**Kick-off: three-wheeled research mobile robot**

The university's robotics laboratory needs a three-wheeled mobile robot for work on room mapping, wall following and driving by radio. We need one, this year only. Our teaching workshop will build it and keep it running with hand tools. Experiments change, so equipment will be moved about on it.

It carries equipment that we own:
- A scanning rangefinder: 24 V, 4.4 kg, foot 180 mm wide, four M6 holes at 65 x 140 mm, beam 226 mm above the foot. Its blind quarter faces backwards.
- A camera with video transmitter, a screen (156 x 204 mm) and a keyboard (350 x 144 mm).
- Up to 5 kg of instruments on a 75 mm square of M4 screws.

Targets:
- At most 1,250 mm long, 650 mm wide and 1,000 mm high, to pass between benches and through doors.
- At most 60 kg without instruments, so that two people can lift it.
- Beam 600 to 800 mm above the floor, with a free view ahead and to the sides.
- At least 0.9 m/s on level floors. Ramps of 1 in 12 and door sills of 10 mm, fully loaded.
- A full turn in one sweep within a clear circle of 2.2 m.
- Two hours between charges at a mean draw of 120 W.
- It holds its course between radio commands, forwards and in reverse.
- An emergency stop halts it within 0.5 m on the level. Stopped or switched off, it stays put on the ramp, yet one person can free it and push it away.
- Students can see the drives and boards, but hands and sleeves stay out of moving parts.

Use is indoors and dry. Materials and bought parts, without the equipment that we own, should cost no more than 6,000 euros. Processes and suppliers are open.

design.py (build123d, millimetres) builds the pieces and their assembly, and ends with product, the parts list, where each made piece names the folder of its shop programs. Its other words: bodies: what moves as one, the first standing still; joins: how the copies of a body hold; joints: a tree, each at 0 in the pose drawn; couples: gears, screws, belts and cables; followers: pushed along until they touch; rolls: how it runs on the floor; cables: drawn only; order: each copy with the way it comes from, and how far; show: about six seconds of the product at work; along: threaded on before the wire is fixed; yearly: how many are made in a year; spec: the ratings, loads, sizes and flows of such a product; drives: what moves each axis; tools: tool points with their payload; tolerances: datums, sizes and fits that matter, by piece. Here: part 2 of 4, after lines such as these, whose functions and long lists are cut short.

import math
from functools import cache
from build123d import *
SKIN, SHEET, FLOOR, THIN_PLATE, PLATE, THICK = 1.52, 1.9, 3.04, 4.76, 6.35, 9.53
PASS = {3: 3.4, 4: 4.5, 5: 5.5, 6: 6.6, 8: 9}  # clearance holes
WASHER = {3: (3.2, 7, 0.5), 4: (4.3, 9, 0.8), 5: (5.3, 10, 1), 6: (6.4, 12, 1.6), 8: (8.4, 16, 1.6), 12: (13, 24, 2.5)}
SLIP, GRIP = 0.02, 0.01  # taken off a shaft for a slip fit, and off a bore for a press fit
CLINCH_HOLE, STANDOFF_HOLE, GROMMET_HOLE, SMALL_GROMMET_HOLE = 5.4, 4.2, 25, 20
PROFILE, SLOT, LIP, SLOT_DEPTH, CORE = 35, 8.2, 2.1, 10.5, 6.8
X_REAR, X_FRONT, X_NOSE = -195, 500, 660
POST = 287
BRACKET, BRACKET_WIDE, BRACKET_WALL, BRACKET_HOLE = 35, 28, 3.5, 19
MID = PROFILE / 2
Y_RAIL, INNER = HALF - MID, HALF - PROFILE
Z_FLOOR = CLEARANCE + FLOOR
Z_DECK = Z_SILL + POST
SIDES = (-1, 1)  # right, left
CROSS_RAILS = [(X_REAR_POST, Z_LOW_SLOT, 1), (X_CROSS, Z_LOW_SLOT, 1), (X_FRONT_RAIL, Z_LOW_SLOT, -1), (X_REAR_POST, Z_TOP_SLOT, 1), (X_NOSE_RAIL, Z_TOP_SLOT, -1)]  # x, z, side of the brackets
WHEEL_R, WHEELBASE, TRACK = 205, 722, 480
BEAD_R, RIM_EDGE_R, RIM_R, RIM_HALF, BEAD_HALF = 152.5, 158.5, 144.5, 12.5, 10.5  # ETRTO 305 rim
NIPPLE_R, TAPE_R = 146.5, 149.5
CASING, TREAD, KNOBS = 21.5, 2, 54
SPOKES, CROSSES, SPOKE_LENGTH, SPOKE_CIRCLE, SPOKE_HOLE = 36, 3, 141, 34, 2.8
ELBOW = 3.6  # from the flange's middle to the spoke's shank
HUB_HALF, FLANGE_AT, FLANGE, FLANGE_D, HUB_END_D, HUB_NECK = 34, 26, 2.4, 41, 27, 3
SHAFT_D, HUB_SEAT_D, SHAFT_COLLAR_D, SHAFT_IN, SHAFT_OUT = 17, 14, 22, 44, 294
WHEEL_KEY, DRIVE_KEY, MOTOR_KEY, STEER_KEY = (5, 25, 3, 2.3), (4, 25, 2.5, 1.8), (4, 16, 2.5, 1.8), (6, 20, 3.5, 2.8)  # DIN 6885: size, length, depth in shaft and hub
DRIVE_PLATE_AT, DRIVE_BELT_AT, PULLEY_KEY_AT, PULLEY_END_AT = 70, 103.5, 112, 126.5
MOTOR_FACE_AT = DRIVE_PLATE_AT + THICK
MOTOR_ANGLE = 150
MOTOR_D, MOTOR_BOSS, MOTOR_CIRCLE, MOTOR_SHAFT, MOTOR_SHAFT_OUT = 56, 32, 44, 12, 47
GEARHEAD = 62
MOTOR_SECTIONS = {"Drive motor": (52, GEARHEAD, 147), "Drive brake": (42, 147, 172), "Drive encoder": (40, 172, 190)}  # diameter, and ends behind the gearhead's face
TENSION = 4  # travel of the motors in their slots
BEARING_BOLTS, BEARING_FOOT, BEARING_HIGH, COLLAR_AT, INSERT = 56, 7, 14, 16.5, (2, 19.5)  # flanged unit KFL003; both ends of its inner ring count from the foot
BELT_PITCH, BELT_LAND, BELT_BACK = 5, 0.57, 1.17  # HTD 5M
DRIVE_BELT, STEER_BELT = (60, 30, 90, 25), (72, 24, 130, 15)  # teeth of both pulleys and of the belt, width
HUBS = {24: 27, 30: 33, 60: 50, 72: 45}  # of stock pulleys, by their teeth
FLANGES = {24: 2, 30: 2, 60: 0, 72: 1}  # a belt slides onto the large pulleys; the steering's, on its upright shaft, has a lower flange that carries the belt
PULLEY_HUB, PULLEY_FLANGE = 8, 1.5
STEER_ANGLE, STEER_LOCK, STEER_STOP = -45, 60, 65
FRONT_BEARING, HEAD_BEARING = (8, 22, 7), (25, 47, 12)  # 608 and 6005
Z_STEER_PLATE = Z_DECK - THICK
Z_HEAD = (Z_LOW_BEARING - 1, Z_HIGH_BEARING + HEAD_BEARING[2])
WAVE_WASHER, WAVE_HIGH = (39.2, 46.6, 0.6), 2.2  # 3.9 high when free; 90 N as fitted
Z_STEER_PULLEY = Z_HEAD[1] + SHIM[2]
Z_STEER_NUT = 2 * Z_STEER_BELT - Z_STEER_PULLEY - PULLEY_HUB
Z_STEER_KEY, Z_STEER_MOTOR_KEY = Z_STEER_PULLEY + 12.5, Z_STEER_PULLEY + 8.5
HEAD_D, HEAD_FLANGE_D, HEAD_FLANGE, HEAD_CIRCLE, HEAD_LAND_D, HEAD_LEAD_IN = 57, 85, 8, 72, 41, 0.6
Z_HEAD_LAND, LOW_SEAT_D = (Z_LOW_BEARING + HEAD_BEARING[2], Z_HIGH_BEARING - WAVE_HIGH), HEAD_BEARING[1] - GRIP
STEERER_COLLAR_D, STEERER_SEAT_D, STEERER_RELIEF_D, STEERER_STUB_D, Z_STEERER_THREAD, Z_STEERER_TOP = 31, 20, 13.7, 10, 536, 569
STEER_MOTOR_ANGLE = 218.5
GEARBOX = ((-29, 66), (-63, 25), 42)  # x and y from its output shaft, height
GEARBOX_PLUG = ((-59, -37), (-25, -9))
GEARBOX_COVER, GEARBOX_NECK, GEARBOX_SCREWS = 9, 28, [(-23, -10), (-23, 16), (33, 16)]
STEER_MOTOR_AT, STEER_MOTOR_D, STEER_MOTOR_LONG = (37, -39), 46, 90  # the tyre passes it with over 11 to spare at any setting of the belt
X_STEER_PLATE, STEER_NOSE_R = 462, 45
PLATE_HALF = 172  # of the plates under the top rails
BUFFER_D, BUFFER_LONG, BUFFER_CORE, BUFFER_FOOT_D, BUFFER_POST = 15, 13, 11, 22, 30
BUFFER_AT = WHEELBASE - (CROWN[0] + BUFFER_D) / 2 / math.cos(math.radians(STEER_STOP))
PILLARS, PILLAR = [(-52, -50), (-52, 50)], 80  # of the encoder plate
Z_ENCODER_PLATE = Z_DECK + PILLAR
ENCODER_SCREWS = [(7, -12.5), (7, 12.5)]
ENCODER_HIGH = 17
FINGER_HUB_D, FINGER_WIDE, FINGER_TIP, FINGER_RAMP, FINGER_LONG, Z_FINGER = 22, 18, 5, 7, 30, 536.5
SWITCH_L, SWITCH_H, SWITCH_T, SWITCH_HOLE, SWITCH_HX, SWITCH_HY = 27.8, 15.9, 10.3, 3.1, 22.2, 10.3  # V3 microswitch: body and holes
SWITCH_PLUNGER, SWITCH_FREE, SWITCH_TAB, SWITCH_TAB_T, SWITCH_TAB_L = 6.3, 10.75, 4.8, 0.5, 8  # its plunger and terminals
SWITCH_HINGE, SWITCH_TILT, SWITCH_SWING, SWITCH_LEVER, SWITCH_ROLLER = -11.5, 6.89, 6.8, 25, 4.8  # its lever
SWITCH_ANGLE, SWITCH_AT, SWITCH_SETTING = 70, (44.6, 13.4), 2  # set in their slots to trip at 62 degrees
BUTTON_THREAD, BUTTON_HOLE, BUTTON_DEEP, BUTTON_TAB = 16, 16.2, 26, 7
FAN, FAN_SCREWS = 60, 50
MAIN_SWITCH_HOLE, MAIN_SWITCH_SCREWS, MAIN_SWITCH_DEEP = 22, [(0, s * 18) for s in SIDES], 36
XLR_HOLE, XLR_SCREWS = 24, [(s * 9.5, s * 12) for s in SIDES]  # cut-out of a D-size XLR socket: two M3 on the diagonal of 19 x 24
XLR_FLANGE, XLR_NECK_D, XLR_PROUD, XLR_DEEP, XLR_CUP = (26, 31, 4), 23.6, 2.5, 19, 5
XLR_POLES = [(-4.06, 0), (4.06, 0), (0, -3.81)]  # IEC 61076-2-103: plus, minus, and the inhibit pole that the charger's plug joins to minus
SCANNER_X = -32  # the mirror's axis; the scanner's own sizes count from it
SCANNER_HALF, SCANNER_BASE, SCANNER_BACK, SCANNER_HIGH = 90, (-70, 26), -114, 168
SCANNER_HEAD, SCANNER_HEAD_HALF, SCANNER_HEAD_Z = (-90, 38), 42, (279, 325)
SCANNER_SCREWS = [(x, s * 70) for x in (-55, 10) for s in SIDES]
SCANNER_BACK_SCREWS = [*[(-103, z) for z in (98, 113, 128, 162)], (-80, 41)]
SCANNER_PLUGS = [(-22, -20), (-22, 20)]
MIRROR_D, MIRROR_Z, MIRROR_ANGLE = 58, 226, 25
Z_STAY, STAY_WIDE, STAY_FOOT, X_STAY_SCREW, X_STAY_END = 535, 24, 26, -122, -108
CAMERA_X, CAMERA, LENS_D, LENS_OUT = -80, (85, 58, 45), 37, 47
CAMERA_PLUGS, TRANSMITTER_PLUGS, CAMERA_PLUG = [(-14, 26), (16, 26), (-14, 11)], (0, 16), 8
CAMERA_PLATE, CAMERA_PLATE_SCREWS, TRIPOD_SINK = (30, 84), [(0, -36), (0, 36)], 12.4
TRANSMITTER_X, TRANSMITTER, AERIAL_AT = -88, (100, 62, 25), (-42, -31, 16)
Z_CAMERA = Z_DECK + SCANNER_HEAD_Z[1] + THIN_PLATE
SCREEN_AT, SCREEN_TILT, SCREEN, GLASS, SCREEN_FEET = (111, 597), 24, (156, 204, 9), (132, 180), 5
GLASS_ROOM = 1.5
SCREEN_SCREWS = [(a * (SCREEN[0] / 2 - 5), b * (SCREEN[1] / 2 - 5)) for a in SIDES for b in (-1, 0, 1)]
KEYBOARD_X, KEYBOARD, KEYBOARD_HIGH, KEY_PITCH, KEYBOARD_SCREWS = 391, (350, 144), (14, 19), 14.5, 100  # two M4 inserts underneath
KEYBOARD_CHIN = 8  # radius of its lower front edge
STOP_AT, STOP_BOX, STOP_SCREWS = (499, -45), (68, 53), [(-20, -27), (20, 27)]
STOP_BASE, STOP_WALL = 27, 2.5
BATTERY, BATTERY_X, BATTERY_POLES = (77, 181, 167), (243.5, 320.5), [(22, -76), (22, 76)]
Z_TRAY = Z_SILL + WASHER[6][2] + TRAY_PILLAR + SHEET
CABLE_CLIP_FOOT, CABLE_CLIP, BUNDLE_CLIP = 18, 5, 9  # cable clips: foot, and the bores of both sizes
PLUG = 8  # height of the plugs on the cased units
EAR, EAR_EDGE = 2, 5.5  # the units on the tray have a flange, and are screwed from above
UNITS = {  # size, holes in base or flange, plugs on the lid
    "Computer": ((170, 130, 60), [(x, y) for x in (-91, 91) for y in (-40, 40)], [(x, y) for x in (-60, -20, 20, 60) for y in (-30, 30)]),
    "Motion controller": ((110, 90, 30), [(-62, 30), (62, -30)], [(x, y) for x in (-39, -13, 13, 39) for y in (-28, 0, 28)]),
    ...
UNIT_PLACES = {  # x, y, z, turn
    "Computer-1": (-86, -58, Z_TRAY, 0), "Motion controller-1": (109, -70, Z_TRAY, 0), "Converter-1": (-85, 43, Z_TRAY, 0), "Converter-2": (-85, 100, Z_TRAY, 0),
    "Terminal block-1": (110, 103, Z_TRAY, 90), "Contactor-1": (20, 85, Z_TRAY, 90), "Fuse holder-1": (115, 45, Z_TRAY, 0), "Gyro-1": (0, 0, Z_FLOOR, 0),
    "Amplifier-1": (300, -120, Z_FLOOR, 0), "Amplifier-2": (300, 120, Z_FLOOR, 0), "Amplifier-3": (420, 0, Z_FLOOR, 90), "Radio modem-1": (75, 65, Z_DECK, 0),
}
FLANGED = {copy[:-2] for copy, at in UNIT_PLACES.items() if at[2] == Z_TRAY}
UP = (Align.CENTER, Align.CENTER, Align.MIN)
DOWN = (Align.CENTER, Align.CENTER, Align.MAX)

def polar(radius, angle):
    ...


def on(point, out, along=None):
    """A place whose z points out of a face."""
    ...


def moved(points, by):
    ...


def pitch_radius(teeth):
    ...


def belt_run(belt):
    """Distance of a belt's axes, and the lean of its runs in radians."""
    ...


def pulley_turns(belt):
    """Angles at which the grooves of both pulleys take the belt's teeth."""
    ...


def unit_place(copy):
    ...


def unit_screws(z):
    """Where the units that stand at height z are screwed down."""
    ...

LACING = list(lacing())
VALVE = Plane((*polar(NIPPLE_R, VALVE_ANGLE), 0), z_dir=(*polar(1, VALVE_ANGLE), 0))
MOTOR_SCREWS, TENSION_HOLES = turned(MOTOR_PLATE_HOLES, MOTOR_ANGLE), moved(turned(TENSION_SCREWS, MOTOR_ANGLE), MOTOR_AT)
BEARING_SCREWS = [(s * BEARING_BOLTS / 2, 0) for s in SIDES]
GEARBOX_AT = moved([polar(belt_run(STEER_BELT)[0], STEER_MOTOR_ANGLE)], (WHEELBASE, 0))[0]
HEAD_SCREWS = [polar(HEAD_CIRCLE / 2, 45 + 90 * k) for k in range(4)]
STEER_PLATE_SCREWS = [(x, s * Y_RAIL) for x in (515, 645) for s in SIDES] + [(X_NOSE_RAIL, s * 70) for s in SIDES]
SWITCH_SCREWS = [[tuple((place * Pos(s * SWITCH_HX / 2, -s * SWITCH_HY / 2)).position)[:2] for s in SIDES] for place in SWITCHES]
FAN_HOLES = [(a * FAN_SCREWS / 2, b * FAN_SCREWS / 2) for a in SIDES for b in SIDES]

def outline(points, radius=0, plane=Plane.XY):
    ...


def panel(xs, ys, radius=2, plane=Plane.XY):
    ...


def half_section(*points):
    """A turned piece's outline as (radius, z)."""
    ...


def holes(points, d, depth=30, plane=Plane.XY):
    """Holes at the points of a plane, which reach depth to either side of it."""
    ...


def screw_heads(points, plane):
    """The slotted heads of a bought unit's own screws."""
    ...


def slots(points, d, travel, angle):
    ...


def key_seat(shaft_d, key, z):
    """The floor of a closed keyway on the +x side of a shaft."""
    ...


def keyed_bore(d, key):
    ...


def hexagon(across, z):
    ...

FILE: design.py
def make_steering_head():
    """z is the height above the floor. The lower 6005 is pressed against the land and carries the weight; the upper one slides, and sits on a wave washer."""
    r, tight, seat, land, flange, c = HEAD_D / 2 - SLIP, LOW_SEAT_D / 2, HEAD_BEARING[1] / 2, HEAD_LAND_D / 2, HEAD_FLANGE_D / 2, HEAD_LEAD_IN
    (low, top), (under, over), rim = Z_HEAD, Z_HEAD_LAND, Z_DECK + HEAD_FLANGE
    with BuildPart() as head:
        revolve(half_section((tight + c, low), (r - c, low), (r, low + c), (r, Z_DECK), (flange, Z_DECK), (flange, rim - 0.5), (flange - 0.5, rim), (r, rim), (r, top - 1), (r - 1, top),
                             (seat + c, top), (seat, top - c), (seat, over), (land, over), (land, under), (tight, under), (tight, low + c)), Axis.Z)
        holes(HEAD_SCREWS, PASS[5], HEAD_FLANGE, Plane.XY.offset(Z_DECK))
    return head.part


def make_steering_plate():
    tip = polar(STEER_NOSE_R, 45)
    side = [(X_STEER_PLATE, INNER - 1), (X_FRONT + 1, INNER - 1), (X_FRONT + 1, PLATE_HALF), (X_NOSE, PLATE_HALF), (X_NOSE, 115), (WHEELBASE + tip[0], tip[1])]
    with BuildPart() as plate:
        with BuildSketch() as sketch:
            Polygon(*side, *[(x, -y) for x, y in side[::-1]], align=None)
            with Locations((WHEELBASE, 0)):
                Circle(STEER_NOSE_R)
            fillet(sketch.vertices().filter_by(lambda v: v.X <= X_NOSE), 3)
        extrude(amount=THICK)
        extrude(outline([(478, 5), (545, 5), (545, -75), (612, -75), (612, 120), (478, 120)], 12), amount=THICK, mode=Mode.SUBTRACT)  # window
        extrude(slots([GEARBOX_AT], GEARBOX_NECK + 0.4, TENSION, STEER_MOTOR_ANGLE), amount=THICK, mode=Mode.SUBTRACT)
        extrude(slots(moved(GEARBOX_SCREWS, GEARBOX_AT), PASS[5], TENSION, STEER_MOTOR_ANGLE), amount=THICK, mode=Mode.SUBTRACT)
        with Locations((WHEELBASE, 0, THICK)):
            CounterSinkHole(HEAD_D / 2, HEAD_D / 2 + 0.5, counter_sink_angle=90)
        holes(moved(HEAD_SCREWS, (WHEELBASE, 0)), 5)
        holes(moved(PILLARS, (WHEELBASE, 0)) + moved(STOP_SCREWS, STOP_AT), 4)
        holes([(BUFFER_AT, 0)], 6)
        holes(STEER_PLATE_SCREWS, PASS[6])
    return plate.part


def make_buffer_post():
    """The crown meets the rubber on its thin end; the wide foot seats under the steering plate."""
    core, foot = BUFFER_CORE / 2, BUFFER_FOOT_D / 2
    with BuildPart() as post:
        revolve(half_section((0, 0), (core - 0.5, 0), (core, 0.5), (core, BUFFER_LONG), (foot - 0.5, BUFFER_LONG), (foot, BUFFER_LONG + 0.5), (foot, BUFFER_POST), (0, BUFFER_POST)), Axis.Z)
        Hole(PASS[6] / 2)
    return post.part


def make_encoder_plate():
    with BuildPart() as plate:
        extrude(outline([(-60, -60), (14, -60), (22, -20), (22, 20), (14, 60), (-60, 60)], 6), amount=SHEET)
        holes([(0, 0)], STEERER_STUB_D + 4)
        holes(PILLARS, PASS[5])
        holes(ENCODER_SCREWS, PASS[3])
        for s, pair in zip(SIDES, SWITCH_SCREWS):
            extrude(slots(pair, PASS[3], SWITCH_SETTING, s * SWITCH_ANGLE), amount=SHEET, mode=Mode.SUBTRACT)
    return plate.part


def make_limit_finger():
    """It points along -x. A switch's roller climbs a ramp and then rides on the tip, so that the steering can't crush it."""
    flank = [(0, FINGER_WIDE / 2), (FINGER_RAMP - FINGER_LONG, FINGER_WIDE / 2), (-FINGER_LONG, FINGER_TIP / 2)]
    with BuildPart() as finger:
        with BuildSketch() as sketch:
            Circle(FINGER_HUB_D / 2)
            Polygon(*flank, *[(x, -y) for x, y in flank[::-1]], align=None)
            fillet(sketch.vertices().filter_by(lambda v: v.X < 0), 1.5)
        extrude(amount=PLATE)
        with Locations((0, 0, PLATE)):
            CounterSinkHole(STEERER_STUB_D / 2, STEERER_STUB_D / 2 + 0.3, counter_sink_angle=90)
        holes([(0, PLATE / 2)], 4, FINGER_HUB_D / 4 + 1, Plane.YZ.offset(FINGER_HUB_D / 4 + 1))
    return finger.part


# Bought: wheels

def make_rim():
    side = [(RIM_R, 7), (RIM_R + 5, RIM_HALF), (RIM_EDGE_R, RIM_HALF), (RIM_EDGE_R, BEAD_HALF), (BEAD_R, BEAD_HALF), (BEAD_R, 7.5), (TAPE_R, 7.5), (TAPE_R, 5.5), (NIPPLE_R + 1, 4.5)]
    with BuildPart() as rim:
        revolve(half_section(*side, *[(r, -z) for r, z in side[::-1]]), Axis.Z)
        with Locations(*[nipple for hole, spoke, nipple in LACING]):
            Cylinder(2.2, 12, mode=Mode.SUBTRACT)
            Cylinder(3.3, 3, align=UP, mode=Mode.SUBTRACT)
        holes([(0, 0)], 8.5, 8, VALVE)
    return rim.part


def make_rim_tape():
    with BuildPart() as tape:
        revolve(panel((TAPE_R, TAPE_R + 0.8), (-7.4, 7.4), 0, Plane.XZ), Axis.Z)
        holes([(0, 0)], 8.5, 8, VALVE)
    return tape.part


def make_tyre():
    middle = WHEEL_R - TREAD - CASING
    knobs = []
    for k, (low, high) in enumerate(((-72, -22), (-16, 16), (22, 72))):
        with BuildPart() as knob:
            with BuildSketch(Plane.XZ):
                with Locations((middle, 0)):
                    Circle(CASING + TREAD)
                    Circle(CASING - 1, mode=Mode.SUBTRACT)
                    Polygon((0, 0), polar(2 * CASING, low), polar(2 * CASING, high), align=None, mode=Mode.INTERSECT)
            revolve(axis=Axis.Z, revolution_arc=240 / KNOBS)
        knobs += [knob.part.rotate(Axis.Z, (n + k % 2 / 2 + 1 / 6) * 360 / KNOBS - 90) for n in range(KNOBS)]
    with BuildPart() as tyre:
        with BuildSketch(Plane.XZ):
            with Locations((middle, 0)):
                Circle(CASING)
            Polygon((BEAD_R, BEAD_HALF), (RIM_EDGE_R, BEAD_HALF), (middle - 13, 17), (middle - 13, -17), (RIM_EDGE_R, -BEAD_HALF), (BEAD_R, -BEAD_HALF), align=None)
        revolve(axis=Axis.Z)
        add(knobs)
        with BuildSketch(Plane.XZ):
            with Locations((middle, 0)):
                Circle(CASING - 2)
                Rectangle(2 * CASING, 15, align=(Align.MAX, Align.CENTER))
        revolve(axis=Axis.Z, mode=Mode.SUBTRACT)
    return tyre.part


def make_inner_tube():
    middle = WHEEL_R - TREAD - CASING
    with BuildPart() as tube:
        with BuildSketch(Plane.XZ):
            with Locations((middle, 0)):
                for wall, mode in ((0, Mode.ADD), (0.9, Mode.SUBTRACT)):
                    Circle(CASING - 2 - wall, mode=mode)
                    Rectangle(middle - TAPE_R - 0.8 - wall, 14.8 - 2 * wall, align=(Align.MAX, Align.CENTER), mode=mode)
        revolve(axis=Axis.Z)
        with Locations(VALVE.location * Pos(0, 0, TAPE_R + 1.2 - NIPPLE_R)):
            Cylinder(4, 28, align=DOWN)  # Schrader valve
    return tube.part


def make_spoke():
    neck = ELBOW + FLANGE / 2 + 0.45
    with BuildPart() as spoke:
        with BuildLine():
            FilletPolyline((0, 0, -neck), (0, 0, 0), (SPOKE_LENGTH, 0, 0), radius=1.6)
        with BuildSketch(Plane.XY.offset(-neck)):
            Circle(1)
        sweep()
        with Locations((0, 0, -neck)):
            Cylinder(1.9, 1, align=DOWN)
    return spoke.part


def make_nipple():
    with BuildPart() as nipple:
        revolve(half_section((1, -10), (2, -10), (2, 0), (3, 0), (2.6, 2), (1, 2)), Axis.Z)
    return nipple.part


# Bought: drives

def pulley(teeth, width, bore, key, windows=0, set_screw=True):
    """An HTD 5M pulley, the hub's end on z = 0, keyway and set screw toward +x. The large ones have windows; a single flange lies on the hub's side."""
    r, face, hub_d = pitch_radius(teeth) - BELT_LAND, width + 2 + 2 * PULLEY_FLANGE, HUBS[teeth]
    groove = outline([(-2.16, -0.7), (-1.3, -1.5), (0.3, -1.7), (0.3, 1.7), (-1.3, 1.5), (-2.16, 0.7)])
    with BuildPart() as wheel:
        with BuildSketch(Plane.XY.offset(PULLEY_HUB)):
            Circle(r)
            with PolarLocations(r, teeth):
                add(groove, mode=Mode.SUBTRACT)
        extrude(amount=face)
        Cylinder(hub_d / 2, PULLEY_HUB, align=UP)
        for z in (PULLEY_HUB, PULLEY_HUB + face - PULLEY_FLANGE)[:FLANGES[teeth]]:
            with Locations((0, 0, z)):
                Cylinder(pitch_radius(teeth) + 1.6, PULLEY_FLANGE, align=UP)
        if windows:
            inside, outside = hub_d / 2 + 1, round(r - 5)
            holes([polar((inside + outside) / 2, 360 * (k + 0.5) / windows) for k in range(windows)], outside - inside, 40)
        extrude(keyed_bore(bore, key), amount=40, mode=Mode.SUBTRACT)
        if set_screw:
            holes([(0, PULLEY_HUB / 2)], 4, hub_d / 4, Plane.YZ.offset(hub_d / 4 + 1))
    return wheel.part


def make_wheel_pulley():
    return pulley(DRIVE_BELT[0], DRIVE_BELT[3], SHAFT_D, WHEEL_KEY, 10)


def make_motor_pulley():
    return pulley(DRIVE_BELT[1], DRIVE_BELT[3], MOTOR_SHAFT, DRIVE_KEY)


def make_steering_pulley():
    return pulley(STEER_BELT[0], STEER_BELT[3], STEERER_SEAT_D, STEER_KEY, 6, set_screw=False)


def make_steering_motor_pulley():
    return pulley(STEER_BELT[1], STEER_BELT[3], MOTOR_SHAFT, MOTOR_KEY)


def toothed_belt(belt):
    """It runs round the large pulley at the origin and the small one on +x."""
    (apart, lean), r1, r2 = belt_run(belt), pitch_radius(belt[0]), pitch_radius(belt[1])
    run, wrap, top = apart * math.cos(lean), r2 * (math.pi - 2 * lean), 90 - math.degrees(lean)

    def point(s, h):
        if s < run:
            return Vector(polar(r1 + h, top)) + Vector(polar(s, top - 90))
        if s < run + wrap:
            return Vector(apart, 0) + Vector(polar(r2 + h, top - math.degrees((s - run) / r2)))
        if s < 2 * run + wrap:
            return Vector(apart, 0) + Vector(polar(r2 + h, -top)) + Vector(polar(s - run - wrap, -top - 90))
        return Vector(polar(r1 + h, -top - math.degrees((s - 2 * run - wrap) / r1)))

    teeth = [point((k + 0.5) * BELT_PITCH + u, -BELT_LAND - deep) for k in range(belt[2]) for u, deep in ((-1.55, -0.08), (-0.8, 1.9), (0.8, 1.9), (1.55, -0.08))]
    a, b, c, d = (point(s, BELT_BACK) for s in (0, run, run + wrap, 2 * run + wrap))
    with BuildPart() as loop:
        with BuildSketch():
            with BuildLine():
                Line(a, b)
                ThreePointArc(b, (apart + r2 + BELT_BACK, 0), c)
                Line(c, d)
                ThreePointArc(d, (-r1 - BELT_BACK, 0), a)
            make_face()
            Polygon(*[(p.X, p.Y) for p in teeth[::-1]], align=None, mode=Mode.SUBTRACT)
        extrude(amount=belt[3] / 2, both=True)
    return loop.part


def make_drive_belt():
    return toothed_belt(DRIVE_BELT)


def make_steering_belt():
    return toothed_belt(STEER_BELT)


def make_drive_gearhead():
    with BuildPart() as gearhead:
        Cylinder(MOTOR_D / 2, GEARHEAD, align=DOWN)
        chamfer(gearhead.edges().filter_by(GeomType.CIRCLE), 0.6)
        Cylinder(MOTOR_BOSS / 2, 4, align=UP)
        chamfer(gearhead.edges().group_by(Axis.Z)[-1], 0.5)
        holes(MOTOR_SCREWS, 5, 12)
        holes([(0, 0)], MOTOR_SHAFT + 0.1, 20)
    return gearhead.part


def motor_section(d, start, end):
    """A length of the drive motor behind its gearhead, with its socket on top."""
    with BuildPart() as can:
        with Locations((0, 0, -start)):
            Cylinder(d / 2, end - start, align=DOWN)
        chamfer(can.edges().group_by(Axis.Z)[0], 1)
        with Locations((0, d / 2, 9 - end)):
            Box(14, 10, 10)
    return can.part


def make_drive_motor():
    return motor_section(*MOTOR_SECTIONS["Drive motor"])


def make_drive_brake():
    return motor_section(*MOTOR_SECTIONS["Drive brake"])


def make_drive_encoder():
    return motor_section(*MOTOR_SECTIONS["Drive encoder"])


def output_shaft(out, key, key_at):
    with BuildPart() as shaft:
        revolve(half_section((0, -20), (MOTOR_SHAFT / 2, -20), (MOTOR_SHAFT / 2, out - 0.5), (MOTOR_SHAFT / 2 - 0.5, out), (0, out)), Axis.Z)
        extrude(key_seat(MOTOR_SHAFT, key, key_at), amount=5, mode=Mode.SUBTRACT)
    return shaft.part


def make_drive_motor_shaft():
    return output_shaft(MOTOR_SHAFT_OUT, DRIVE_KEY, PULLEY_KEY_AT - MOTOR_FACE_AT)


def make_steering_motor_shaft():
    return output_shaft(Z_STEER_NUT - Z_STEER_PLATE, MOTOR_KEY, Z_STEER_MOTOR_KEY - Z_STEER_PLATE)


def make_steering_gearbox():
    xs, ys, high = GEARBOX
    with BuildPart() as box:
        extrude(panel(xs, ys, 4), amount=-high)
        chamfer(box.edges().group_by(Axis.Z)[0], 1.5)
        with BuildSketch(Plane.XZ.offset(-ys[0])):  # ribbed bearing cap
            with Locations((0, -high / 2)):
                Circle(15)
                with GridLocations(0, 6, 1, 4):
                    Rectangle(30, 2, mode=Mode.SUBTRACT)
        extrude(amount=-1.5, mode=Mode.SUBTRACT)
        with BuildSketch(Plane.YZ.offset(xs[1] - GEARBOX_COVER)):  # seam of the end cover
            with Locations((sum(ys) / 2, -high / 2)):
                Rectangle(ys[1] - ys[0] + 2, high + 2)
                Rectangle(ys[1] - ys[0] - 1, high - 1, mode=Mode.SUBTRACT)
        extrude(amount=0.8, mode=Mode.SUBTRACT)
        Cylinder(GEARBOX_NECK / 2, Z_STEER_PULLEY - 1 - Z_STEER_PLATE, align=UP)
        holes(GEARBOX_SCREWS, 5, 12)
        holes([(0, 0)], MOTOR_SHAFT + 0.1, 40, Plane.XY.offset(20))
    return box.part


def make_steering_motor():
    with BuildPart() as motor:
        with Locations((*STEER_MOTOR_AT, -GEARBOX[2])):
            Cylinder(STEER_MOTOR_D / 2, STEER_MOTOR_LONG, align=DOWN)
        fillet(motor.edges().group_by(Axis.Z)[0], 5)
        with BuildSketch(Plane.XY.offset(-GEARBOX[2] - STEER_MOTOR_LONG + 12)):  # seam of the end cap
            with Locations(STEER_MOTOR_AT):
                Circle(STEER_MOTOR_D)
                Circle(STEER_MOTOR_D / 2 - 0.5, mode=Mode.SUBTRACT)
        extrude(amount=0.8, mode=Mode.SUBTRACT)
        with Locations(Pos(*STEER_MOTOR_AT, -GEARBOX[2]) * Rot(0, 0, -70) * Pos(STEER_MOTOR_D / 2, 0)):
            Box(1.2, 2, STEER_MOTOR_LONG - 12, align=DOWN, mode=Mode.SUBTRACT)  # seam of the rolled can
    return motor.part


def make_steering_motor_plug():
    with BuildPart() as plug:
        extrude(panel(*GEARBOX_PLUG, 4, Plane.YZ.offset(GEARBOX[0][0])), amount=-18)
    return plug.part


def make_bearing_housing():
    flank = [(BEARING_BOLTS / 2 + 7.5, 0), (BEARING_BOLTS / 2 + 5, 6.5), (10, 21)]
    with BuildPart() as housing:
        with BuildSketch():
            Polygon(*flank, *[(-x, y) for x, y in flank[::-1]], *[(-x, -y) for x, y in flank[1:]], *[(x, -y) for x, y in flank[:0:-1]], align=None)
            Circle(23)
        extrude(amount=BEARING_FOOT)
        Cylinder(20, BEARING_HIGH, align=UP)
        fillet(housing.edges().group_by(Axis.Z)[-1], 2)
        holes(BEARING_SCREWS, 7)
        holes([(0, 0)], 25.1)
    return housing.part


def make_bearing_insert():
    with BuildPart() as ring:
        revolve(panel((SHAFT_D / 2, 12.5), INSERT, 0, Plane.XZ), Axis.Z)
        holes([(0, COLLAR_AT)], 4, 6, Plane.YZ.offset(10))
    return ring.part


def ring(bore, outside, width):
    with BuildPart() as part:
        Cylinder(outside / 2, width, align=UP)
        Hole(bore / 2)
    return part.part


def make_inner_ring(bore, outside, width):
    return ring(bore, bore + 0.32 * (outside - bore), width)


def make_outer_ring(bore, outside, width):
    return ring(bore + 0.32 * (outside - bore) + 0.6, outside, width)


def make_wave_washer():
    bore, outside, thick = WAVE_WASHER
    rise = (WAVE_HIGH - thick) / 2
    edges = [Edge.make_spline([(*polar(d / 2, a), rise + polar(rise, 3 * a)[0]) for a in range(0, 360, 10)], periodic=True) for d in (bore, outside)]
    with BuildPart() as washer:
        extrude(Face.make_surface_from_curves(*edges), amount=thick, dir=(0, 0, 1))
    return washer.part


def make_steering_encoder():
    with BuildPart() as case:
        Cylinder(19, ENCODER_HIGH, align=UP)
        chamfer(case.edges().group_by(Axis.Z)[-1], 1)
        with Locations((-20, 0, ENCODER_HIGH / 2)):
            Box(10, 12, 10)
        holes([(0, 0)], 14.1)
        holes(ENCODER_SCREWS, 3, 8)
    return case.part


def make_encoder_rotor():
    with BuildPart() as rotor:
        revolve(half_section((5, 0), (7, 0), (7, ENCODER_HIGH + 0.2), (9.5, ENCODER_HIGH + 0.2), (9.5, ENCODER_HIGH + 6), (5, ENCODER_HIGH + 6)), Axis.Z)
        holes([(0, ENCODER_HIGH + 3)], 4, 5, Plane.YZ.offset(6))
    return rotor.part


def make_limit_switch():
    mid = SWITCH_T / 2
    with BuildPart() as body:
        with Locations((0, 0, mid)):
            Box(SWITCH_L, SWITCH_H, SWITCH_T)
        fillet(body.edges().filter_by(Axis.Z), 1)
        with Locations(*[(SWITCH_HINGE, SWITCH_H / 2 + 0.2, z) for z in (1.2, SWITCH_T - 1.2)]):
            Box(3, 2, 2.4)  # ears that hold the lever's pin
        with Locations((SWITCH_HINGE, SWITCH_H / 2 + 0.25, mid)):
            Cylinder(0.8, SWITCH_T - 2, mode=Mode.SUBTRACT)
        with Locations(*[(s * SWITCH_HX / 2, -s * SWITCH_HY / 2, mid) for s in (-1, 1)]):
            Cylinder(SWITCH_HOLE / 2, SWITCH_T, mode=Mode.SUBTRACT)
        with Locations((0, 0, SWITCH_T)):
            Box(14, 8, 0.5, mode=Mode.SUBTRACT)  # the sunk field for the ratings
        with Locations(Location((SWITCH_PLUNGER, SWITCH_H / 2, mid), (90, 0, 0))):
            Cylinder(2, 12, mode=Mode.SUBTRACT)
        with Locations((-9, -SWITCH_H / 2 - SWITCH_TAB_L / 2 + 0.5, mid)):
            Box(SWITCH_TAB_T, SWITCH_TAB_L + 1, SWITCH_TAB)  # common
        with Locations(*[(SWITCH_L / 2 + SWITCH_TAB_L / 2 - 0.5, y, mid) for y in (4.5, -1.5)]):
            Box(SWITCH_TAB_L + 1, SWITCH_TAB_T, SWITCH_TAB)  # normally closed, normally open
        with Locations(Location((-9, -SWITCH_H / 2 - SWITCH_TAB_L + 3, mid), (0, 90, 0))):
            Cylinder(0.8, 3, mode=Mode.SUBTRACT)
        with Locations(Location((SWITCH_L / 2 + SWITCH_TAB_L - 3, 1.5, mid), (90, 0, 0))):
            Cylinder(0.8, 9, mode=Mode.SUBTRACT)
    return body.part


def make_limit_lever():
    hinge, mid = SWITCH_H / 2 + 0.25, SWITCH_T / 2
    with BuildPart() as lever:
        with Locations((SWITCH_HINGE, hinge, mid)):
            Cylinder(0.7, SWITCH_T - 2.2)  # the pin that it swings on
        with Locations(Location((SWITCH_HINGE, hinge, mid), (0, 0, SWITCH_TILT))):
            with Locations((SWITCH_LEVER / 2, 0.65, 0)):
                Box(SWITCH_LEVER, 0.5, 4.4)
            if SWITCH_ROLLER:
                with Locations(*[(SWITCH_LEVER, 0.4 + SWITCH_ROLLER / 4 + 0.5, z) for z in (-1.95, 1.95)]):
                    Box(3, SWITCH_ROLLER / 2 + 1, 0.5)  # cheeks
                with Locations((SWITCH_LEVER, 1.2 + SWITCH_ROLLER / 2, 0)):
                    Cylinder(SWITCH_ROLLER / 2, 3.2)  # the roller, which turns on its rivet
                    Cylinder(0.8, 5)
        with Locations(Location((SWITCH_PLUNGER, SWITCH_FREE + 0.1, mid), (90, 0, 0))):
            Cylinder(1.5, 4, align=(Align.CENTER, Align.CENTER, Align.MIN))  # the plunger, which goes down with the lever
    return lever.part


# Bought: scanner, camera, screen, keyboard and stop button

def make_scanner_base():
    with BuildPart() as base:
        extrude(panel(SCANNER_BASE, (-SCANNER_HALF, SCANNER_HALF), 0), amount=SCANNER_HIGH)
        fillet(base.edges().filter_by(lambda e: e.center().X > SCANNER_BASE[0] + 1 and e.center().Z > 1), 5)
        with Locations(*SCANNER_PLUGS):
            Cylinder(8, 14, align=DOWN)
        screw_heads([(0, 5)], Plane.YZ.offset(SCANNER_BASE[1]))
        holes(SCANNER_SCREWS, 6, 12)
    return base.part


def make_scanner_back():
    with BuildPart() as back:
        extrude(panel((SCANNER_BACK, SCANNER_BASE[0]), (-SCANNER_HALF, SCANNER_HALF), 2), amount=SCANNER_HIGH)
        with Locations((SCANNER_BACK, 0, SCANNER_HIGH / 2)):
            with GridLocations(0, 12, 1, 13):
                Box(24, 7, SCANNER_HIGH, mode=Mode.SUBTRACT)  # cooling ribs
        for s in SIDES:
            holes([(X_STAY_SCREW - SCANNER_X, Z_STAY - Z_DECK)], 4, 9, Plane.XZ.offset(s * SCANNER_HALF))
        screw_heads(SCANNER_BACK_SCREWS, Plane.XZ.offset(SCANNER_HALF))
        mirror(about=Plane.XZ)
    return back.part


def make_scanner_spine():
    rear, half, under = SCANNER_HEAD[0], SCANNER_HEAD_HALF, SCANNER_HEAD_Z[0]
    flank = [(rear, half), (-48, half), (-34, 28)]
    with BuildPart() as spine:
        extrude(panel((rear - 3, 12), (-68, 68), 5, Plane.XY.offset(SCANNER_HIGH)), amount=6)
        extrude(outline(flank + [(x, -y) for x, y in flank[::-1]], 3, Plane.XY.offset(SCANNER_HIGH)), amount=under - SCANNER_HIGH)
        extrude(panel((rear, SCANNER_HEAD[1] - 2), (-half, half), 3, Plane.XY.offset(under)), amount=-8)
        holes([(-8, 0)], 30, 2, Plane.XY.offset(SCANNER_HIGH + 6))  # the laser's lens
        screw_heads([(-27, 47)], Plane.XY.offset(SCANNER_HIGH + 6))
        holes([(0, 0)], 13, 10, Plane.XY.offset(under))
    return spine.part


def make_scanner_head():
    low, top = SCANNER_HEAD_Z
    with BuildPart() as head:
        extrude(panel(SCANNER_HEAD, (-SCANNER_HEAD_HALF, SCANNER_HEAD_HALF), 7, Plane.XY.offset(low)), amount=top - low)
        fillet(head.edges().group_by(Axis.Z)[-1], 2)
        holes([(0, 0)], 12.1, 30, Plane.XY.offset(low))
        holes([(2, 300)], 5, 3, Plane.XZ.offset(SCANNER_HEAD_HALF))  # the sunk screw of its cover
        holes(moved(CAMERA_PLATE_SCREWS, (CAMERA_X - SCANNER_X, 0)), 4, 8, Plane.XY.offset(top))
    return head.part


def make_scanner_mirror():
    with BuildPart() as rotor:
        Cylinder(6, SCANNER_HEAD_Z[0] + 30 - MIRROR_Z, align=UP)
        with Locations(Rot(0, -45, 0)):
            Box(2 * MIRROR_D, 2 * MIRROR_D, 5, align=UP)
            Box(2 * MIRROR_D, 2 * MIRROR_D, 10, align=DOWN, mode=Mode.SUBTRACT)
        Cylinder(MIRROR_D / 2, 200, mode=Mode.INTERSECT)
    return rotor.part


def make_camera():
    with BuildPart() as camera:
        Box(*CAMERA, align=UP)
        fillet(camera.edges().filter_by(Axis.X), 3)
        for s in SIDES:
            extrude(panel((-22, 22), (10, 30), 2, Plane.XZ.offset(s * CAMERA[1] / 2)), amount=0.8, both=True, mode=Mode.SUBTRACT)  # switch panel
        holes([(-11, 15), (6, 15)], 4, 3, Plane.XZ.offset(CAMERA[1] / 2))  # its trimmers
        with BuildSketch(Plane.YZ.offset(CAMERA[0] / 2 - 9)):  # seam of the front cap
            with Locations((0, CAMERA[2] / 2)):
                Rectangle(CAMERA[1] + 2, CAMERA[2] + 2)
                RectangleRounded(CAMERA[1] - 1, CAMERA[2] - 1, 2.5, mode=Mode.SUBTRACT)
        extrude(amount=0.8, mode=Mode.SUBTRACT)
        with Locations(*[on((-CAMERA[0] / 2, y, z), (-1, 0, 0)) for y, z in CAMERA_PLUGS]):
            Cylinder(5, CAMERA_PLUG, align=UP)
        holes([(0, 0)], 6.35, 7)  # 1/4-20 UNC tripod thread
    return camera.part


def make_lens():
    r = LENS_D / 2
    with BuildPart() as lens:
        revolve(half_section((0, 0), (13, 0), (13, 9), (r - 1, 11), (r, 12), (r, 22), (r - 1, 22), (r - 1, 25), (r, 25), (r, LENS_OUT - 1), (r - 1, LENS_OUT), (r - 4, LENS_OUT), (r - 4, LENS_OUT - 5), (0, LENS_OUT - 5)), Axis.Z)
    return lens.part


def make_lens_glass():
    with BuildPart() as glass:
        Cylinder(LENS_D / 2 - 4, 3.5, align=UP)
        fillet(glass.edges().group_by(Axis.Z)[-1], 2)
    return glass.part


def make_transmitter():
    with BuildPart() as case:
        Box(*TRANSMITTER, align=UP)
        fillet(case.edges().filter_by(Axis.Z), 3)
        chamfer(case.edges().group_by(Axis.Z)[-1], 2.5)
        extrude(panel((-24, 24), (5, 18), 1, Plane.YZ.offset(TRANSMITTER[0] / 2)), amount=-2, mode=Mode.SUBTRACT)
        extrude(panel((-15, 20), (-14, 14), 2, Plane.XY.offset(TRANSMITTER[2])), amount=-0.5, mode=Mode.SUBTRACT)
        with Locations(*[on((-TRANSMITTER[0] / 2, y, TRANSMITTER[2] / 2), (-1, 0, 0)) for y in TRANSMITTER_PLUGS]):
            Cylinder(4, CAMERA_PLUG, align=UP)
    return case.part


def make_transmitter_front():
    with BuildPart() as front:
        extrude(panel((-24, 24), (5, 18), 1, Plane.YZ.offset(TRANSMITTER[0] / 2 - 2)), amount=1.5)
    return front.part


def make_aerial():
    with BuildPart() as aerial:
        with Locations(Pos(AERIAL_AT) * Rot(90, 0, 0)):
            Cylinder(5, 9, align=UP)
        with Locations(Pos(AERIAL_AT) * Pos(0, -5, 0) * Rot(0, -15, 0)):
            Cone(3, 2, 54, align=UP)
    return aerial.part


def make_screen():
    with BuildPart() as frame:
        with Locations((0, 0, SCREEN_FEET)):
            Box(*SCREEN, align=UP)
        fillet(frame.edges().filter_by(Axis.Z), 2)
        with Locations(*SCREEN_SCREWS):
            Cylinder(4, SCREEN_FEET, align=UP)
        with Locations((0, 0, SCREEN_FEET)):
            Box(14, 24, 14, align=DOWN)
        with Locations((0, 0, SCREEN_FEET + SCREEN[2])):
            Box(GLASS[0] + 2 * GLASS_ROOM, GLASS[1] + 2 * GLASS_ROOM, 3, align=DOWN, mode=Mode.SUBTRACT)
        holes(SCREEN_SCREWS, PASS[3])
    return frame.part


def make_screen_gasket():
    with BuildPart() as gasket:
        with Locations((0, 0, SCREEN_FEET + SCREEN[2] - 3)):
            Box(GLASS[0] + 2 * GLASS_ROOM, GLASS[1] + 2 * GLASS_ROOM, 2.5, align=UP)
            Box(GLASS[0] - 12, GLASS[1] - 12, 2.5, align=UP, mode=Mode.SUBTRACT)
        with Locations((0, 0, SCREEN_FEET + SCREEN[2] - 2)):
            Box(GLASS[0] - 0.5, GLASS[1] - 0.5, 2, align=UP, mode=Mode.SUBTRACT)  # it grips the glass
    return gasket.part


def make_screen_glass():
    with BuildPart() as glass:
        with Locations((0, 0, SCREEN_FEET + SCREEN[2] - 2)):
            Box(*GLASS, 1.5, align=UP)
    return glass.part


def key_layout():
    """Left edge, row, width and depth of the keys, in key pitches."""
    rows = [[1] * 13 + [2], [1.5] + [1] * 12 + [1.5], [1.75] + [1] * 11 + [2.25], [2.25] + [1] * 10 + [2.75]]
    keys = [(sum(row[:k]), 4 - n, wide, 1) for n, row in enumerate(rows) for k, wide in enumerate(row)]
    keys += [(x, 0, wide, 1) for x, wide in ((0, 1.5), (2.5, 1.5), (4, 7), (11, 1.5), (13.5, 1.5))]
    keys += [(x, 5.8, 1, 1) for x in (0, *[start + k for start in (2, 6.5, 11) for k in range(4)])]
    keys += [(15.5 + k, row, 1, 1) for row in (0, 3, 4, 5.8) for k in range(3)] + [(16.5, 1, 1, 1)]
    return keys + [(19 + k, row, 1, 1) for row in (1, 2, 3, 4) for k in range(3)] + [(22, 4, 1, 1), (22, 2, 1, 2), (22, 0, 1, 2), (19, 0, 2, 1), (21, 0, 1, 1)]

def make_keyboard():
    (length, depth), (front, rear) = KEYBOARD, KEYBOARD_HIGH
    top = Pos(0, 0, (front + rear) / 2) * Rot(math.degrees(math.atan((rear - front) / depth)), 0, 0)
    caps = []
    for x, row, wide, deep in key_layout():
        at = Pos((x + wide / 2 - 11.5) * KEY_PITCH, (row + deep / 2 - 4) * KEY_PITCH, -1)
        caps.append(top * at * key_cap(wide, deep))
    with BuildPart() as keyboard:
        with BuildSketch(Plane.YZ) as flank:
            Polygon((-depth / 2, 0), (depth / 2, 0), (depth / 2, rear), (-depth / 2, front), align=None)
            fillet(flank.vertices().sort_by_distance((-depth / 2, 0))[0], KEYBOARD_CHIN)
        extrude(amount=length / 2, both=True)
        extrude(panel((-length / 2, length / 2), (-depth / 2, depth / 2), 5), amount=rear + 1, mode=Mode.INTERSECT)
        chamfer(keyboard.faces().sort_by(Axis.Z)[-1].edges(), 1.5)
        with BuildSketch(Plane.XY.offset(KEYBOARD_CHIN + 1)):  # seam between both shells
            Rectangle(length + 2, depth + 2)
            RectangleRounded(length - 1, depth - 1, 4.5, mode=Mode.SUBTRACT)
        extrude(amount=0.8, mode=Mode.SUBTRACT)
        add(caps)
        holes([(s * KEYBOARD_SCREWS, 0) for s in SIDES], 4, 10)
    return keyboard.part


@cache
def key_cap(wide, deep):
    with BuildPart() as cap:
        for z, gap in ((0, 0.8), (8, 4.5)):
            with BuildSketch(Plane.XY.offset(z)):
                Rectangle(wide * KEY_PITCH - gap, deep * KEY_PITCH - gap)
        loft(ruled=True)
    return cap.part


def make_stop_box():
    side = STOP_BOX[0]
    with BuildPart() as box:
        Box(side, side, STOP_BASE, align=UP)
        fillet(box.edges().filter_by(Axis.Z), 5)
        offset(amount=-STOP_WALL, openings=box.faces().sort_by(Axis.Z)[-1])
        with Locations(on((0, side / 2, STOP_BASE / 2), (0, 1, 0))):
            Cylinder(10, 12, align=UP)  # M20 cable gland
        holes(STOP_SCREWS, PASS[4])
    return box.part


def make_stop_lid():
    side, high = STOP_BOX
    with BuildPart() as lid:
        with Locations((0, 0, STOP_BASE)):
            Box(side, side, high - STOP_BASE, align=UP)
        fillet(lid.edges().filter_by(Axis.Z), 5)
        fillet(lid.edges().group_by(Axis.Z)[-1], 2)
        chamfer(lid.edges().group_by(Axis.Z)[0], 0.5)
        holes([(a * (side / 2 - 6.5), b * (side / 2 - 6.5)) for a in SIDES for b in SIDES], 6, 1.5, Plane.XY.offset(high))
    return lid.part


def make_stop_collar():
    with BuildPart() as collar:
        Cylinder(13, 12, align=UP)
        fillet(collar.edges().group_by(Axis.Z)[-1], 1.2)
    return collar.part


def make_stop_button():
    with BuildPart() as button:
        with Locations((0, 0, 18)):
            Cylinder(17, 14, align=UP)
        fillet(button.edges().group_by(Axis.Z)[-1], 7)
        fillet(button.edges().group_by(Axis.Z)[0], 1.5)
        with Locations((0, 0, 12)):
            Cylinder(9, 6, align=UP)
    return button.part


# Bought: supply and electronics

def make_battery():
    with BuildPart() as battery:
        Box(*BATTERY, align=UP)
        chamfer(battery.edges().group_by(Axis.Z)[0], 2)
        chamfer(battery.edges().group_by(Axis.Z)[-1], 1)
        with Locations(*[(x, y, BATTERY[2]) for x, y in BATTERY_POLES]):
            Cylinder(6, PLUG, align=UP)
    return battery.part


def make_cased_unit(name, ribs=0):
    size, screws, plugs = UNITS[name]
    with BuildPart() as unit:
        Box(*size, align=UP)
        fillet(unit.edges().filter_by(Axis.Z), 3)
        chamfer(unit.edges().group_by(Axis.Z)[-1], 1)
        if ribs:
            with Locations((0, 0, size[2] / 2 + 2)):
                with GridLocations((size[0] - 14) / ribs, size[1], ribs, 2):
                    Box(4, 5, size[2] - 12, mode=Mode.SUBTRACT)
        with Locations(*[(x, y, size[2]) for x, y in plugs]):
            Box(13, 11, PLUG, align=UP)
        if name in FLANGED:
            x, y = (max(map(abs, reach)) + EAR_EDGE for reach in zip(*screws))
            extrude(panel((-x, x), (-y, y), 3), amount=EAR)
        holes(screws, PASS[4] if name in FLANGED else 4, 8)
    return unit.part


def make_fan():
    with BuildPart() as fan:
        Box(FAN, FAN, 15, align=UP)
        fillet(fan.edges().filter_by(Axis.Z), 4)
        holes([(0, 0)], FAN - 3)
        Cylinder(14.5, 14, align=UP)
        with Locations((0, 0, 1.2)):
            with PolarLocations(21.5, 3, 90):
                Box(16, 4, 2.4)
        with Locations((0, 0, 8.5)):
            with PolarLocations(20, 7):
                Box(13, 13, 1, rotation=(40, 0, 0))
        holes(FAN_HOLES, 4)
    return fan.part


def make_main_switch():
    """It stands behind the left panel, with its neck through it."""
    with BuildPart() as switch:
        Box(32, 46, 8, align=UP)
        fillet(switch.edges().filter_by(Axis.Z), 5)
        Cylinder(15, MAIN_SWITCH_DEEP, align=UP)
        Cylinder(MAIN_SWITCH_HOLE / 2 - 0.2, 8, align=DOWN)
        with Locations((0, 0, -8)):
            Box(6, 20, 14, align=DOWN)
        holes(MAIN_SWITCH_SCREWS, 4, 8)
    return switch.part


def make_charge_socket():
    """A D-size XLR socket behind the left panel; its flange is tapped M3."""
    with BuildPart() as socket:
        Box(*XLR_FLANGE, align=UP)
        fillet(socket.edges().filter_by(Axis.Z), 3.5)
        with Locations((0, 0, -XLR_PROUD)):
            Cylinder(XLR_NECK_D / 2, XLR_PROUD + XLR_DEEP, align=UP)
            with Locations((0, 10.2)):
                Box(7, 1, 4, align=DOWN)  # the latch's tab
        with BuildSketch(Plane.XY.offset(-XLR_PROUD)):  # room for the plug's shell
            Circle(9.6)
            Circle(7.8, mode=Mode.SUBTRACT)
        extrude(amount=15, mode=Mode.SUBTRACT)
        holes(XLR_POLES, 2.5, 12)
        with Locations(*[(x, y, XLR_DEEP) for x, y in XLR_POLES]):
            Cylinder(1.4, XLR_CUP, align=UP)  # solder cups
        holes(XLR_SCREWS, 3, 8)
    return socket.part


def make_push_button():
    r = BUTTON_THREAD / 2
    with BuildPart() as button:
        revolve(half_section((0, -BUTTON_DEEP), (r - 1, -BUTTON_DEEP), (r - 1, -15), (r, -15), (r, 0), (r + 1, 0), (r + 1, 1.2), (r + 0.2, 2), (6.3, 2), (6.3, 1), (6, 1), (6, 2.3), (0, 2.3)), Axis.Z)
        with Locations((0, 0, -BUTTON_DEEP)):
            with GridLocations(4, 0, 3, 1):
                Box(0.5, 2.8, BUTTON_TAB, align=DOWN)
    return button.part


def make_grommet(hole, bore, outside, sheet):
    r = hole / 2
    with BuildPart() as grommet:
        revolve(half_section((bore / 2, 2), (outside / 2, 2), (outside / 2, 0), (r, 0), (r, -sheet), (outside / 2, -sheet), (outside / 2, -sheet - 2), (bore / 2, -sheet - 2)), Axis.Z)
        fillet(grommet.edges().group_by(Axis.Z)[-1] + grommet.edges().group_by(Axis.Z)[0], 0.8)
    return grommet.part


def make_cable_clip(bore):
    with BuildPart() as clip:
        Box(CABLE_CLIP_FOOT, CABLE_CLIP_FOOT, 1.5, align=UP)
        fillet(clip.edges().filter_by(Axis.Z), 2)
        Box(6, 4, 3, align=UP)
        with Locations(on((0, 0, bore / 2 + 3), (1, 0, 0))):
            Cylinder(bore / 2 + 1.2, 6)
            Cylinder(bore / 2 + 0.1, 6, mode=Mode.SUBTRACT)
    return clip.part


def make_slot_strip():
    """It wedges the front panel in a post's slot."""
    with BuildPart() as strip:
        extrude(panel((SKIN - 0.7, SLOT + 2), (-LIP / 2 - 0.9, LIP / 2 + 0.9), 0.4), amount=POST)
        extrude(panel((SLOT + 0.2, SLOT + 3), (-LIP / 2, LIP / 2), 0), amount=POST, mode=Mode.SUBTRACT)
    return strip.part


# Bought: fasteners

def make_corner_bracket():
    with BuildPart() as bracket:
        extrude(outline([(0, 0), (BRACKET, 0), (BRACKET, BRACKET_WALL), (BRACKET_WALL, BRACKET), (0, BRACKET)]), amount=BRACKET_WIDE / 2, both=True)
        extrude(panel((BRACKET_WALL, BRACKET + 1), (BRACKET_WALL, BRACKET + 1), 0), amount=BRACKET_WIDE / 2 - 2.5, both=True, mode=Mode.SUBTRACT)
        for leg in (Plane.XZ, Plane.YZ):
            holes([(BRACKET_HOLE, 0)], PASS[6], 5, leg)
    return bracket.part


def make_hammer_nut():
    with BuildPart() as nut:
        extrude(outline([(-8, 0), (-8, -2.4), (-6.2, -4.2), (6.2, -4.2), (8, -2.4), (8, 0)], plane=Plane.YZ), amount=3.9, both=True)
        Box(7.8, 7.8, 1.6, align=UP)
        fillet(nut.edges().filter_by(Axis.Z).filter_by(lambda e: e.center().Z > 0 and e.center().X * e.center().Y > 0), 3.8)
        holes([(0, 0)], 6)
        for s in SIDES:  # the leaf spring presses on the slot's floor, so that the nut stays where it is put
            extrude(outline([(s * 3.4, -4), (s * 3.8, -4), (s * 4.8, LIP - SLOT_DEPTH), (s * 4.4, LIP - SLOT_DEPTH)], plane=Plane.YZ), amount=2, both=True)
    return nut.part


def make_button_screw(d, length):
    head, high, key = {3: (5.7, 1.65, 2), 4: (7.6, 2.2, 2.5), 5: (9.5, 2.75, 3), 6: (10.5, 3.3, 4)}[d]
    with BuildPart() as screw:
        with BuildSketch(Plane.XZ):
            with BuildLine():
                Polyline((0.62 * key, high), (0, high), (0, -length), (0.4 * d, -length), (d / 2, 0.1 * d - length), (d / 2, 0), (head / 2, 0), (head / 2, 0.15 * high))
                RadiusArc((0.62 * key, high), (head / 2, 0.15 * high), 0.55 * head)
            make_face()
        revolve(axis=Axis.Z)
        extrude(hexagon(key, high), amount=-0.6 * high, mode=Mode.SUBTRACT)
    return screw.part


def make_cap_screw(d, length):
    head, key = {4: (7, 3), 8: (13, 6)}[d]
    with BuildPart() as screw:
        revolve(half_section((0, -length), (0.42 * d, -length), (d / 2, 0.08 * d - length), (d / 2, 0), (head / 2, 0), (head / 2, 0.9 * d), (0.45 * head, d), (0, d)), Axis.Z)
        extrude(hexagon(key, d), amount=-0.55 * d, mode=Mode.SUBTRACT)
    return screw.part


def make_hexagon_screw(d, length):
    with BuildPart() as screw:
        extrude(hexagon(1.6 * d, 0), amount=0.7 * d)
        Cylinder(d / 2, length, align=DOWN)
        chamfer(screw.edges().group_by(Axis.Z)[0], 0.6)
    return screw.part


def make_set_screw():
    with BuildPart() as screw:
        revolve(half_section((0, -6), (1.55, -6), (2, -5.5), (2, 0), (0, 0)), Axis.Z)
        extrude(hexagon(2, 0), amount=-2.3, mode=Mode.SUBTRACT)
    return screw.part


def make_tripod_screw():
    with BuildPart() as screw:
        revolve(half_section((0, -9.5), (3.175, -9.5), (3.175, -3.025), (6, -0.2), (0, -0.2)), Axis.Z)
        extrude(hexagon(4, 0), amount=-2.4, mode=Mode.SUBTRACT)
    return screw.part


def make_nut(d, across, high, collar=0):
    with BuildPart() as nut:
        extrude(hexagon(across, 0), amount=high)
        revolve(half_section((0, 0), (across / 2, 0), (0.6 * across, 0.08 * across), (0.6 * across, high - 0.08 * across), (across / 2, high), (0, high)), Axis.Z, mode=Mode.INTERSECT)
        if collar:
            with Locations((0, 0, high)):
                Cone(0.47 * across, 0.4 * across, collar, align=UP)
        holes([(0, 0)], d)
    return nut.part


def make_clinch_nut():
    with BuildPart() as nut:
        revolve(half_section((2, -0.9), (CLINCH_HOLE / 2, -0.9), (CLINCH_HOLE / 2, 0), (3.95, 0), (3.95, 2), (2, 2)), Axis.Z)
    return nut.part


def make_pillar(d, across, length):
    with BuildPart() as pillar:
        extrude(hexagon(across, 0), amount=length)
        Cylinder(d / 2, 8, align=DOWN)
        holes([(0, 0)], d, 12, Plane.XY.offset(length))
    return pillar.part


def make_key(key):
    with BuildPart() as part:
        with BuildSketch():
            SlotOverall(key[1], key[0])
        extrude(amount=key[0])
    return part.part


# Assembly: where each copy stands, and the steps that bring it there

PLACES, BODIES, JOINS, GROUPS = {}, {"frame": []}, [], []
AHEAD, BEHIND, ABOVE, BELOW = (1, 0, 0), (-1, 0, 0), (0, 0, 1), (0, 0, -1)
ALONG, ACROSS = (1, 0, 0), (0, 1, 0)
FLIP = Rot(180, 0, 0)
HAND = {-1: "right", 1: "left"}
AXLES = {s: on((0, 0, WHEEL_R), (0, s, 0), (-s, 0, 0)) for s in SIDES}  # z outward, y up; the right motor lies behind the axle, the left one ahead
STEER = Pos(WHEELBASE, 0, 0) * Rot(0, 0, STEER_ANGLE)
FRONT_AXLE = STEER * AXLES[-1]
GEARBOX_PLACE = Pos(*GEARBOX_AT, Z_STEER_PLATE)
SCANNER_PLACE = Pos(SCANNER_X, 0, Z_DECK)
CAMERA_PLACE = Pos(CAMERA_X, 0, Z_CAMERA)
TRANSMITTER_PLACE = Pos(TRANSMITTER_X, 0, Z_CAMERA + CAMERA[2])
ENCODER_PLATE_PLACE = Pos(WHEELBASE, 0, Z_ENCODER_PLATE)
REAR_WALL, LEFT_WALL = Plane.YZ.offset(X_REAR).location, Plane.XZ.offset(SKIN - INNER).location


def lift(z):
    return Pos(0, 0, z)


def axis_of(place, local=ABOVE):
    return tuple(round(c, 4) + 0 for c in (place * Pos(local)).position - place.position)


def spots(place, points, z=0, turn=Rot(0, 0, 0)):
    return [place * Pos(*p, z) * turn for p in points]


def last(name):
    return f"{name}-{len(PLACES[name])}"


def put(name, place, body="frame"):
    PLACES.setdefault(name, []).append(place)
    BODIES.setdefault(body, []).append(last(name))
    return last(name)


def step(copies, way, travel=40):
    return [{"put": copies, "from": way, "travel": travel}]


def fit(name, places, way=None, travel=40, body="frame", join=None):
    """Steps that bring copies to their places; with no way given, each comes down its own z."""
    by_way = {}
    for place in places if isinstance(places, list) else [places]:
        by_way.setdefault(way or axis_of(place), []).append(put(name, place, body))
        if join:
            JOINS.append([last(name), *join])
    return [s for w, copies in by_way.items() for s in step(copies, w, travel)]


def round_corner(steps, *more):
    """The same steps for copies that make further moves before they are clear."""
    return [{"put": s["put"], "path": [tuple(c * s["travel"] for c in s["from"]), *more]} for s in steps]


def aside(name, steps, way, travel):
    """A group that is built on the bench, and the step that brings it in."""
    GROUPS.append({"group": name, "steps": steps})
    return step([f"@{name}"], way, travel)


def screws(size, seats, washer=None, travel=None, lock="thread lock"):
    """Those that come out in service, or hold acrylic or ABS, which thread lock would crack, have a nylon patch."""
    d, length = map(int, size[1:].split("x"))
    lock = "nylon patch" if washer == "Nylon washer" else lock
    name = f"Screw {size}, {lock}" if lock else f"Screw {size}"
    steps = fit(f"{washer} M{d}", seats, travel=10) if washer else []
    return steps + fit(name, [seat * lift(WASHER[d][2] if washer else 0) for seat in seats], travel=travel or length + 6)


def hammer_nuts(faces):
    """Each goes into its slot lengthwise and is given a quarter turn; a face's x lies along the slot."""
    return [{**fit("Hammer nut", face * lift(-LIP), travel=12)[0], "turn": {"at": tuple(face.position), "axis": axis_of(face), "angle": 90}} for face in faces]


def on_profile(faces, steps, thick, washer=None, travel=None, lock="thread lock"):
    return hammer_nuts(faces) + steps + screws("M6x16" if thick > THIN_PLATE else "M6x10", [face * lift(thick) for face in faces], washer, travel, lock)


def under_rails(points):
    return [on((x, y, Z_DECK), BELOW, ALONG if abs(y) == Y_RAIL else ACROSS) for x, y in points]


def keyed(name, key, shaft_d, place, body, travel=12):
    radial = axis_of(place, AHEAD)
    return fit(name, place * on((shaft_d / 2 - key[2], 0, 0), AHEAD, ABOVE), radial, travel, body)


def set_screw(place, tip, body):
    return fit("Set screw, thread lock", place * on((tip + 6, 0, 0), AHEAD), travel=20, body=body)


def key_top(shaft_d, key):
    return shaft_d / 2 - key[2] + key[0]


def units_at(z):
    steps = [s for copy, at in UNIT_PLACES.items() if at[2] == z for s in fit(copy[:-2], unit_place(copy))]
    if z == Z_TRAY:
        nuts = fit("Clinch nut", spots(lift(z - SHEET), unit_screws(z), turn=FLIP), travel=10, join=("Electronics tray-1", "press"))
        return nuts + steps + screws("M4x8", spots(lift(z + EAR), unit_screws(z)), travel=70, lock="nylon patch")
    sheet = FLOOR if z == Z_FLOOR else SHEET
    return steps + screws("M4x8", spots(lift(z - sheet), unit_screws(z), turn=FLIP))


def ball_bearing(name, place, bodies, way, travel):
    return step([put(f"{name} {ring} ring", place, body) for ring, body in zip(("inner", "outer"), bodies)], way, travel)


def cable_clip(name, face, on_copy):
    return fit(name, face, travel=6, join=(on_copy, "glue"))


def side_pane(name, opening, y, side, on_copy):
    """A window's pane on the outer face of a panel or door."""
    x, z = (sum(ends) / 2 for ends in opening)
    return fit(name, on((x, side * y, z), (0, side, 0), ALONG), join=(on_copy, "glue"))  # double-sided tape


def bracket_legs(corners, which=(0, 1)):
    """The faces under the screws of corner brackets."""
    legs = (on((BRACKET_HOLE, 0, 0), ACROSS, ALONG), on((0, BRACKET_HOLE, 0), ALONG, ACROSS))
    return [corner * legs[k] for corner in corners for k in which]


def ladder(name, z, turn):
    """Two side rails and their cross rails."""
    steps = fit(name, Pos(X_REAR, -Y_RAIL, z) * turn, ABOVE)
    rungs = [(x, side) for x, at, side in CROSS_RAILS if at == z]
    for s in SIDES:
        if s < 0:
            steps += fit("Cross rail", [Pos(x, -INNER, z) * Rot(0, 0, 90) for x, side in rungs], ACROSS)
        else:
            steps += fit(name, Pos(X_REAR, Y_RAIL, z) * turn, ACROSS)
        corners = [on((x + side * MID, s * INNER, z), (0, 0, -side * s), (side, 0, 0)) for x, side in rungs]
        steps += on_profile(bracket_legs(corners), fit("Corner bracket", corners, ABOVE), BRACKET_WALL, travel=60)
    return steps


def flanged_bearing(axle, at, body):
    place = axle * lift(at) * FLIP
    unit = [put("Bearing housing", place), put("Bearing insert", place * Rot(0, 0, -90), body)]
    return step(unit, axis_of(place)) + screws("M6x16", spots(place, BEARING_SCREWS, BEARING_FOOT))


def bearing_collars(body):
    return [s for insert in PLACES["Bearing insert"][-2:] for s in set_screw(insert * lift(COLLAR_AT), SHAFT_D / 2, body)]


def keyway_up(k):
    """The turn of a rear pulley at which it meshes, with its keyway upward."""
    tooth = 360 / DRIVE_BELT[k]
    return Rot(0, 0, MOTOR_ANGLE - tooth * round(90 / tooth) + pulley_turns(DRIVE_BELT)[k] % tooth)
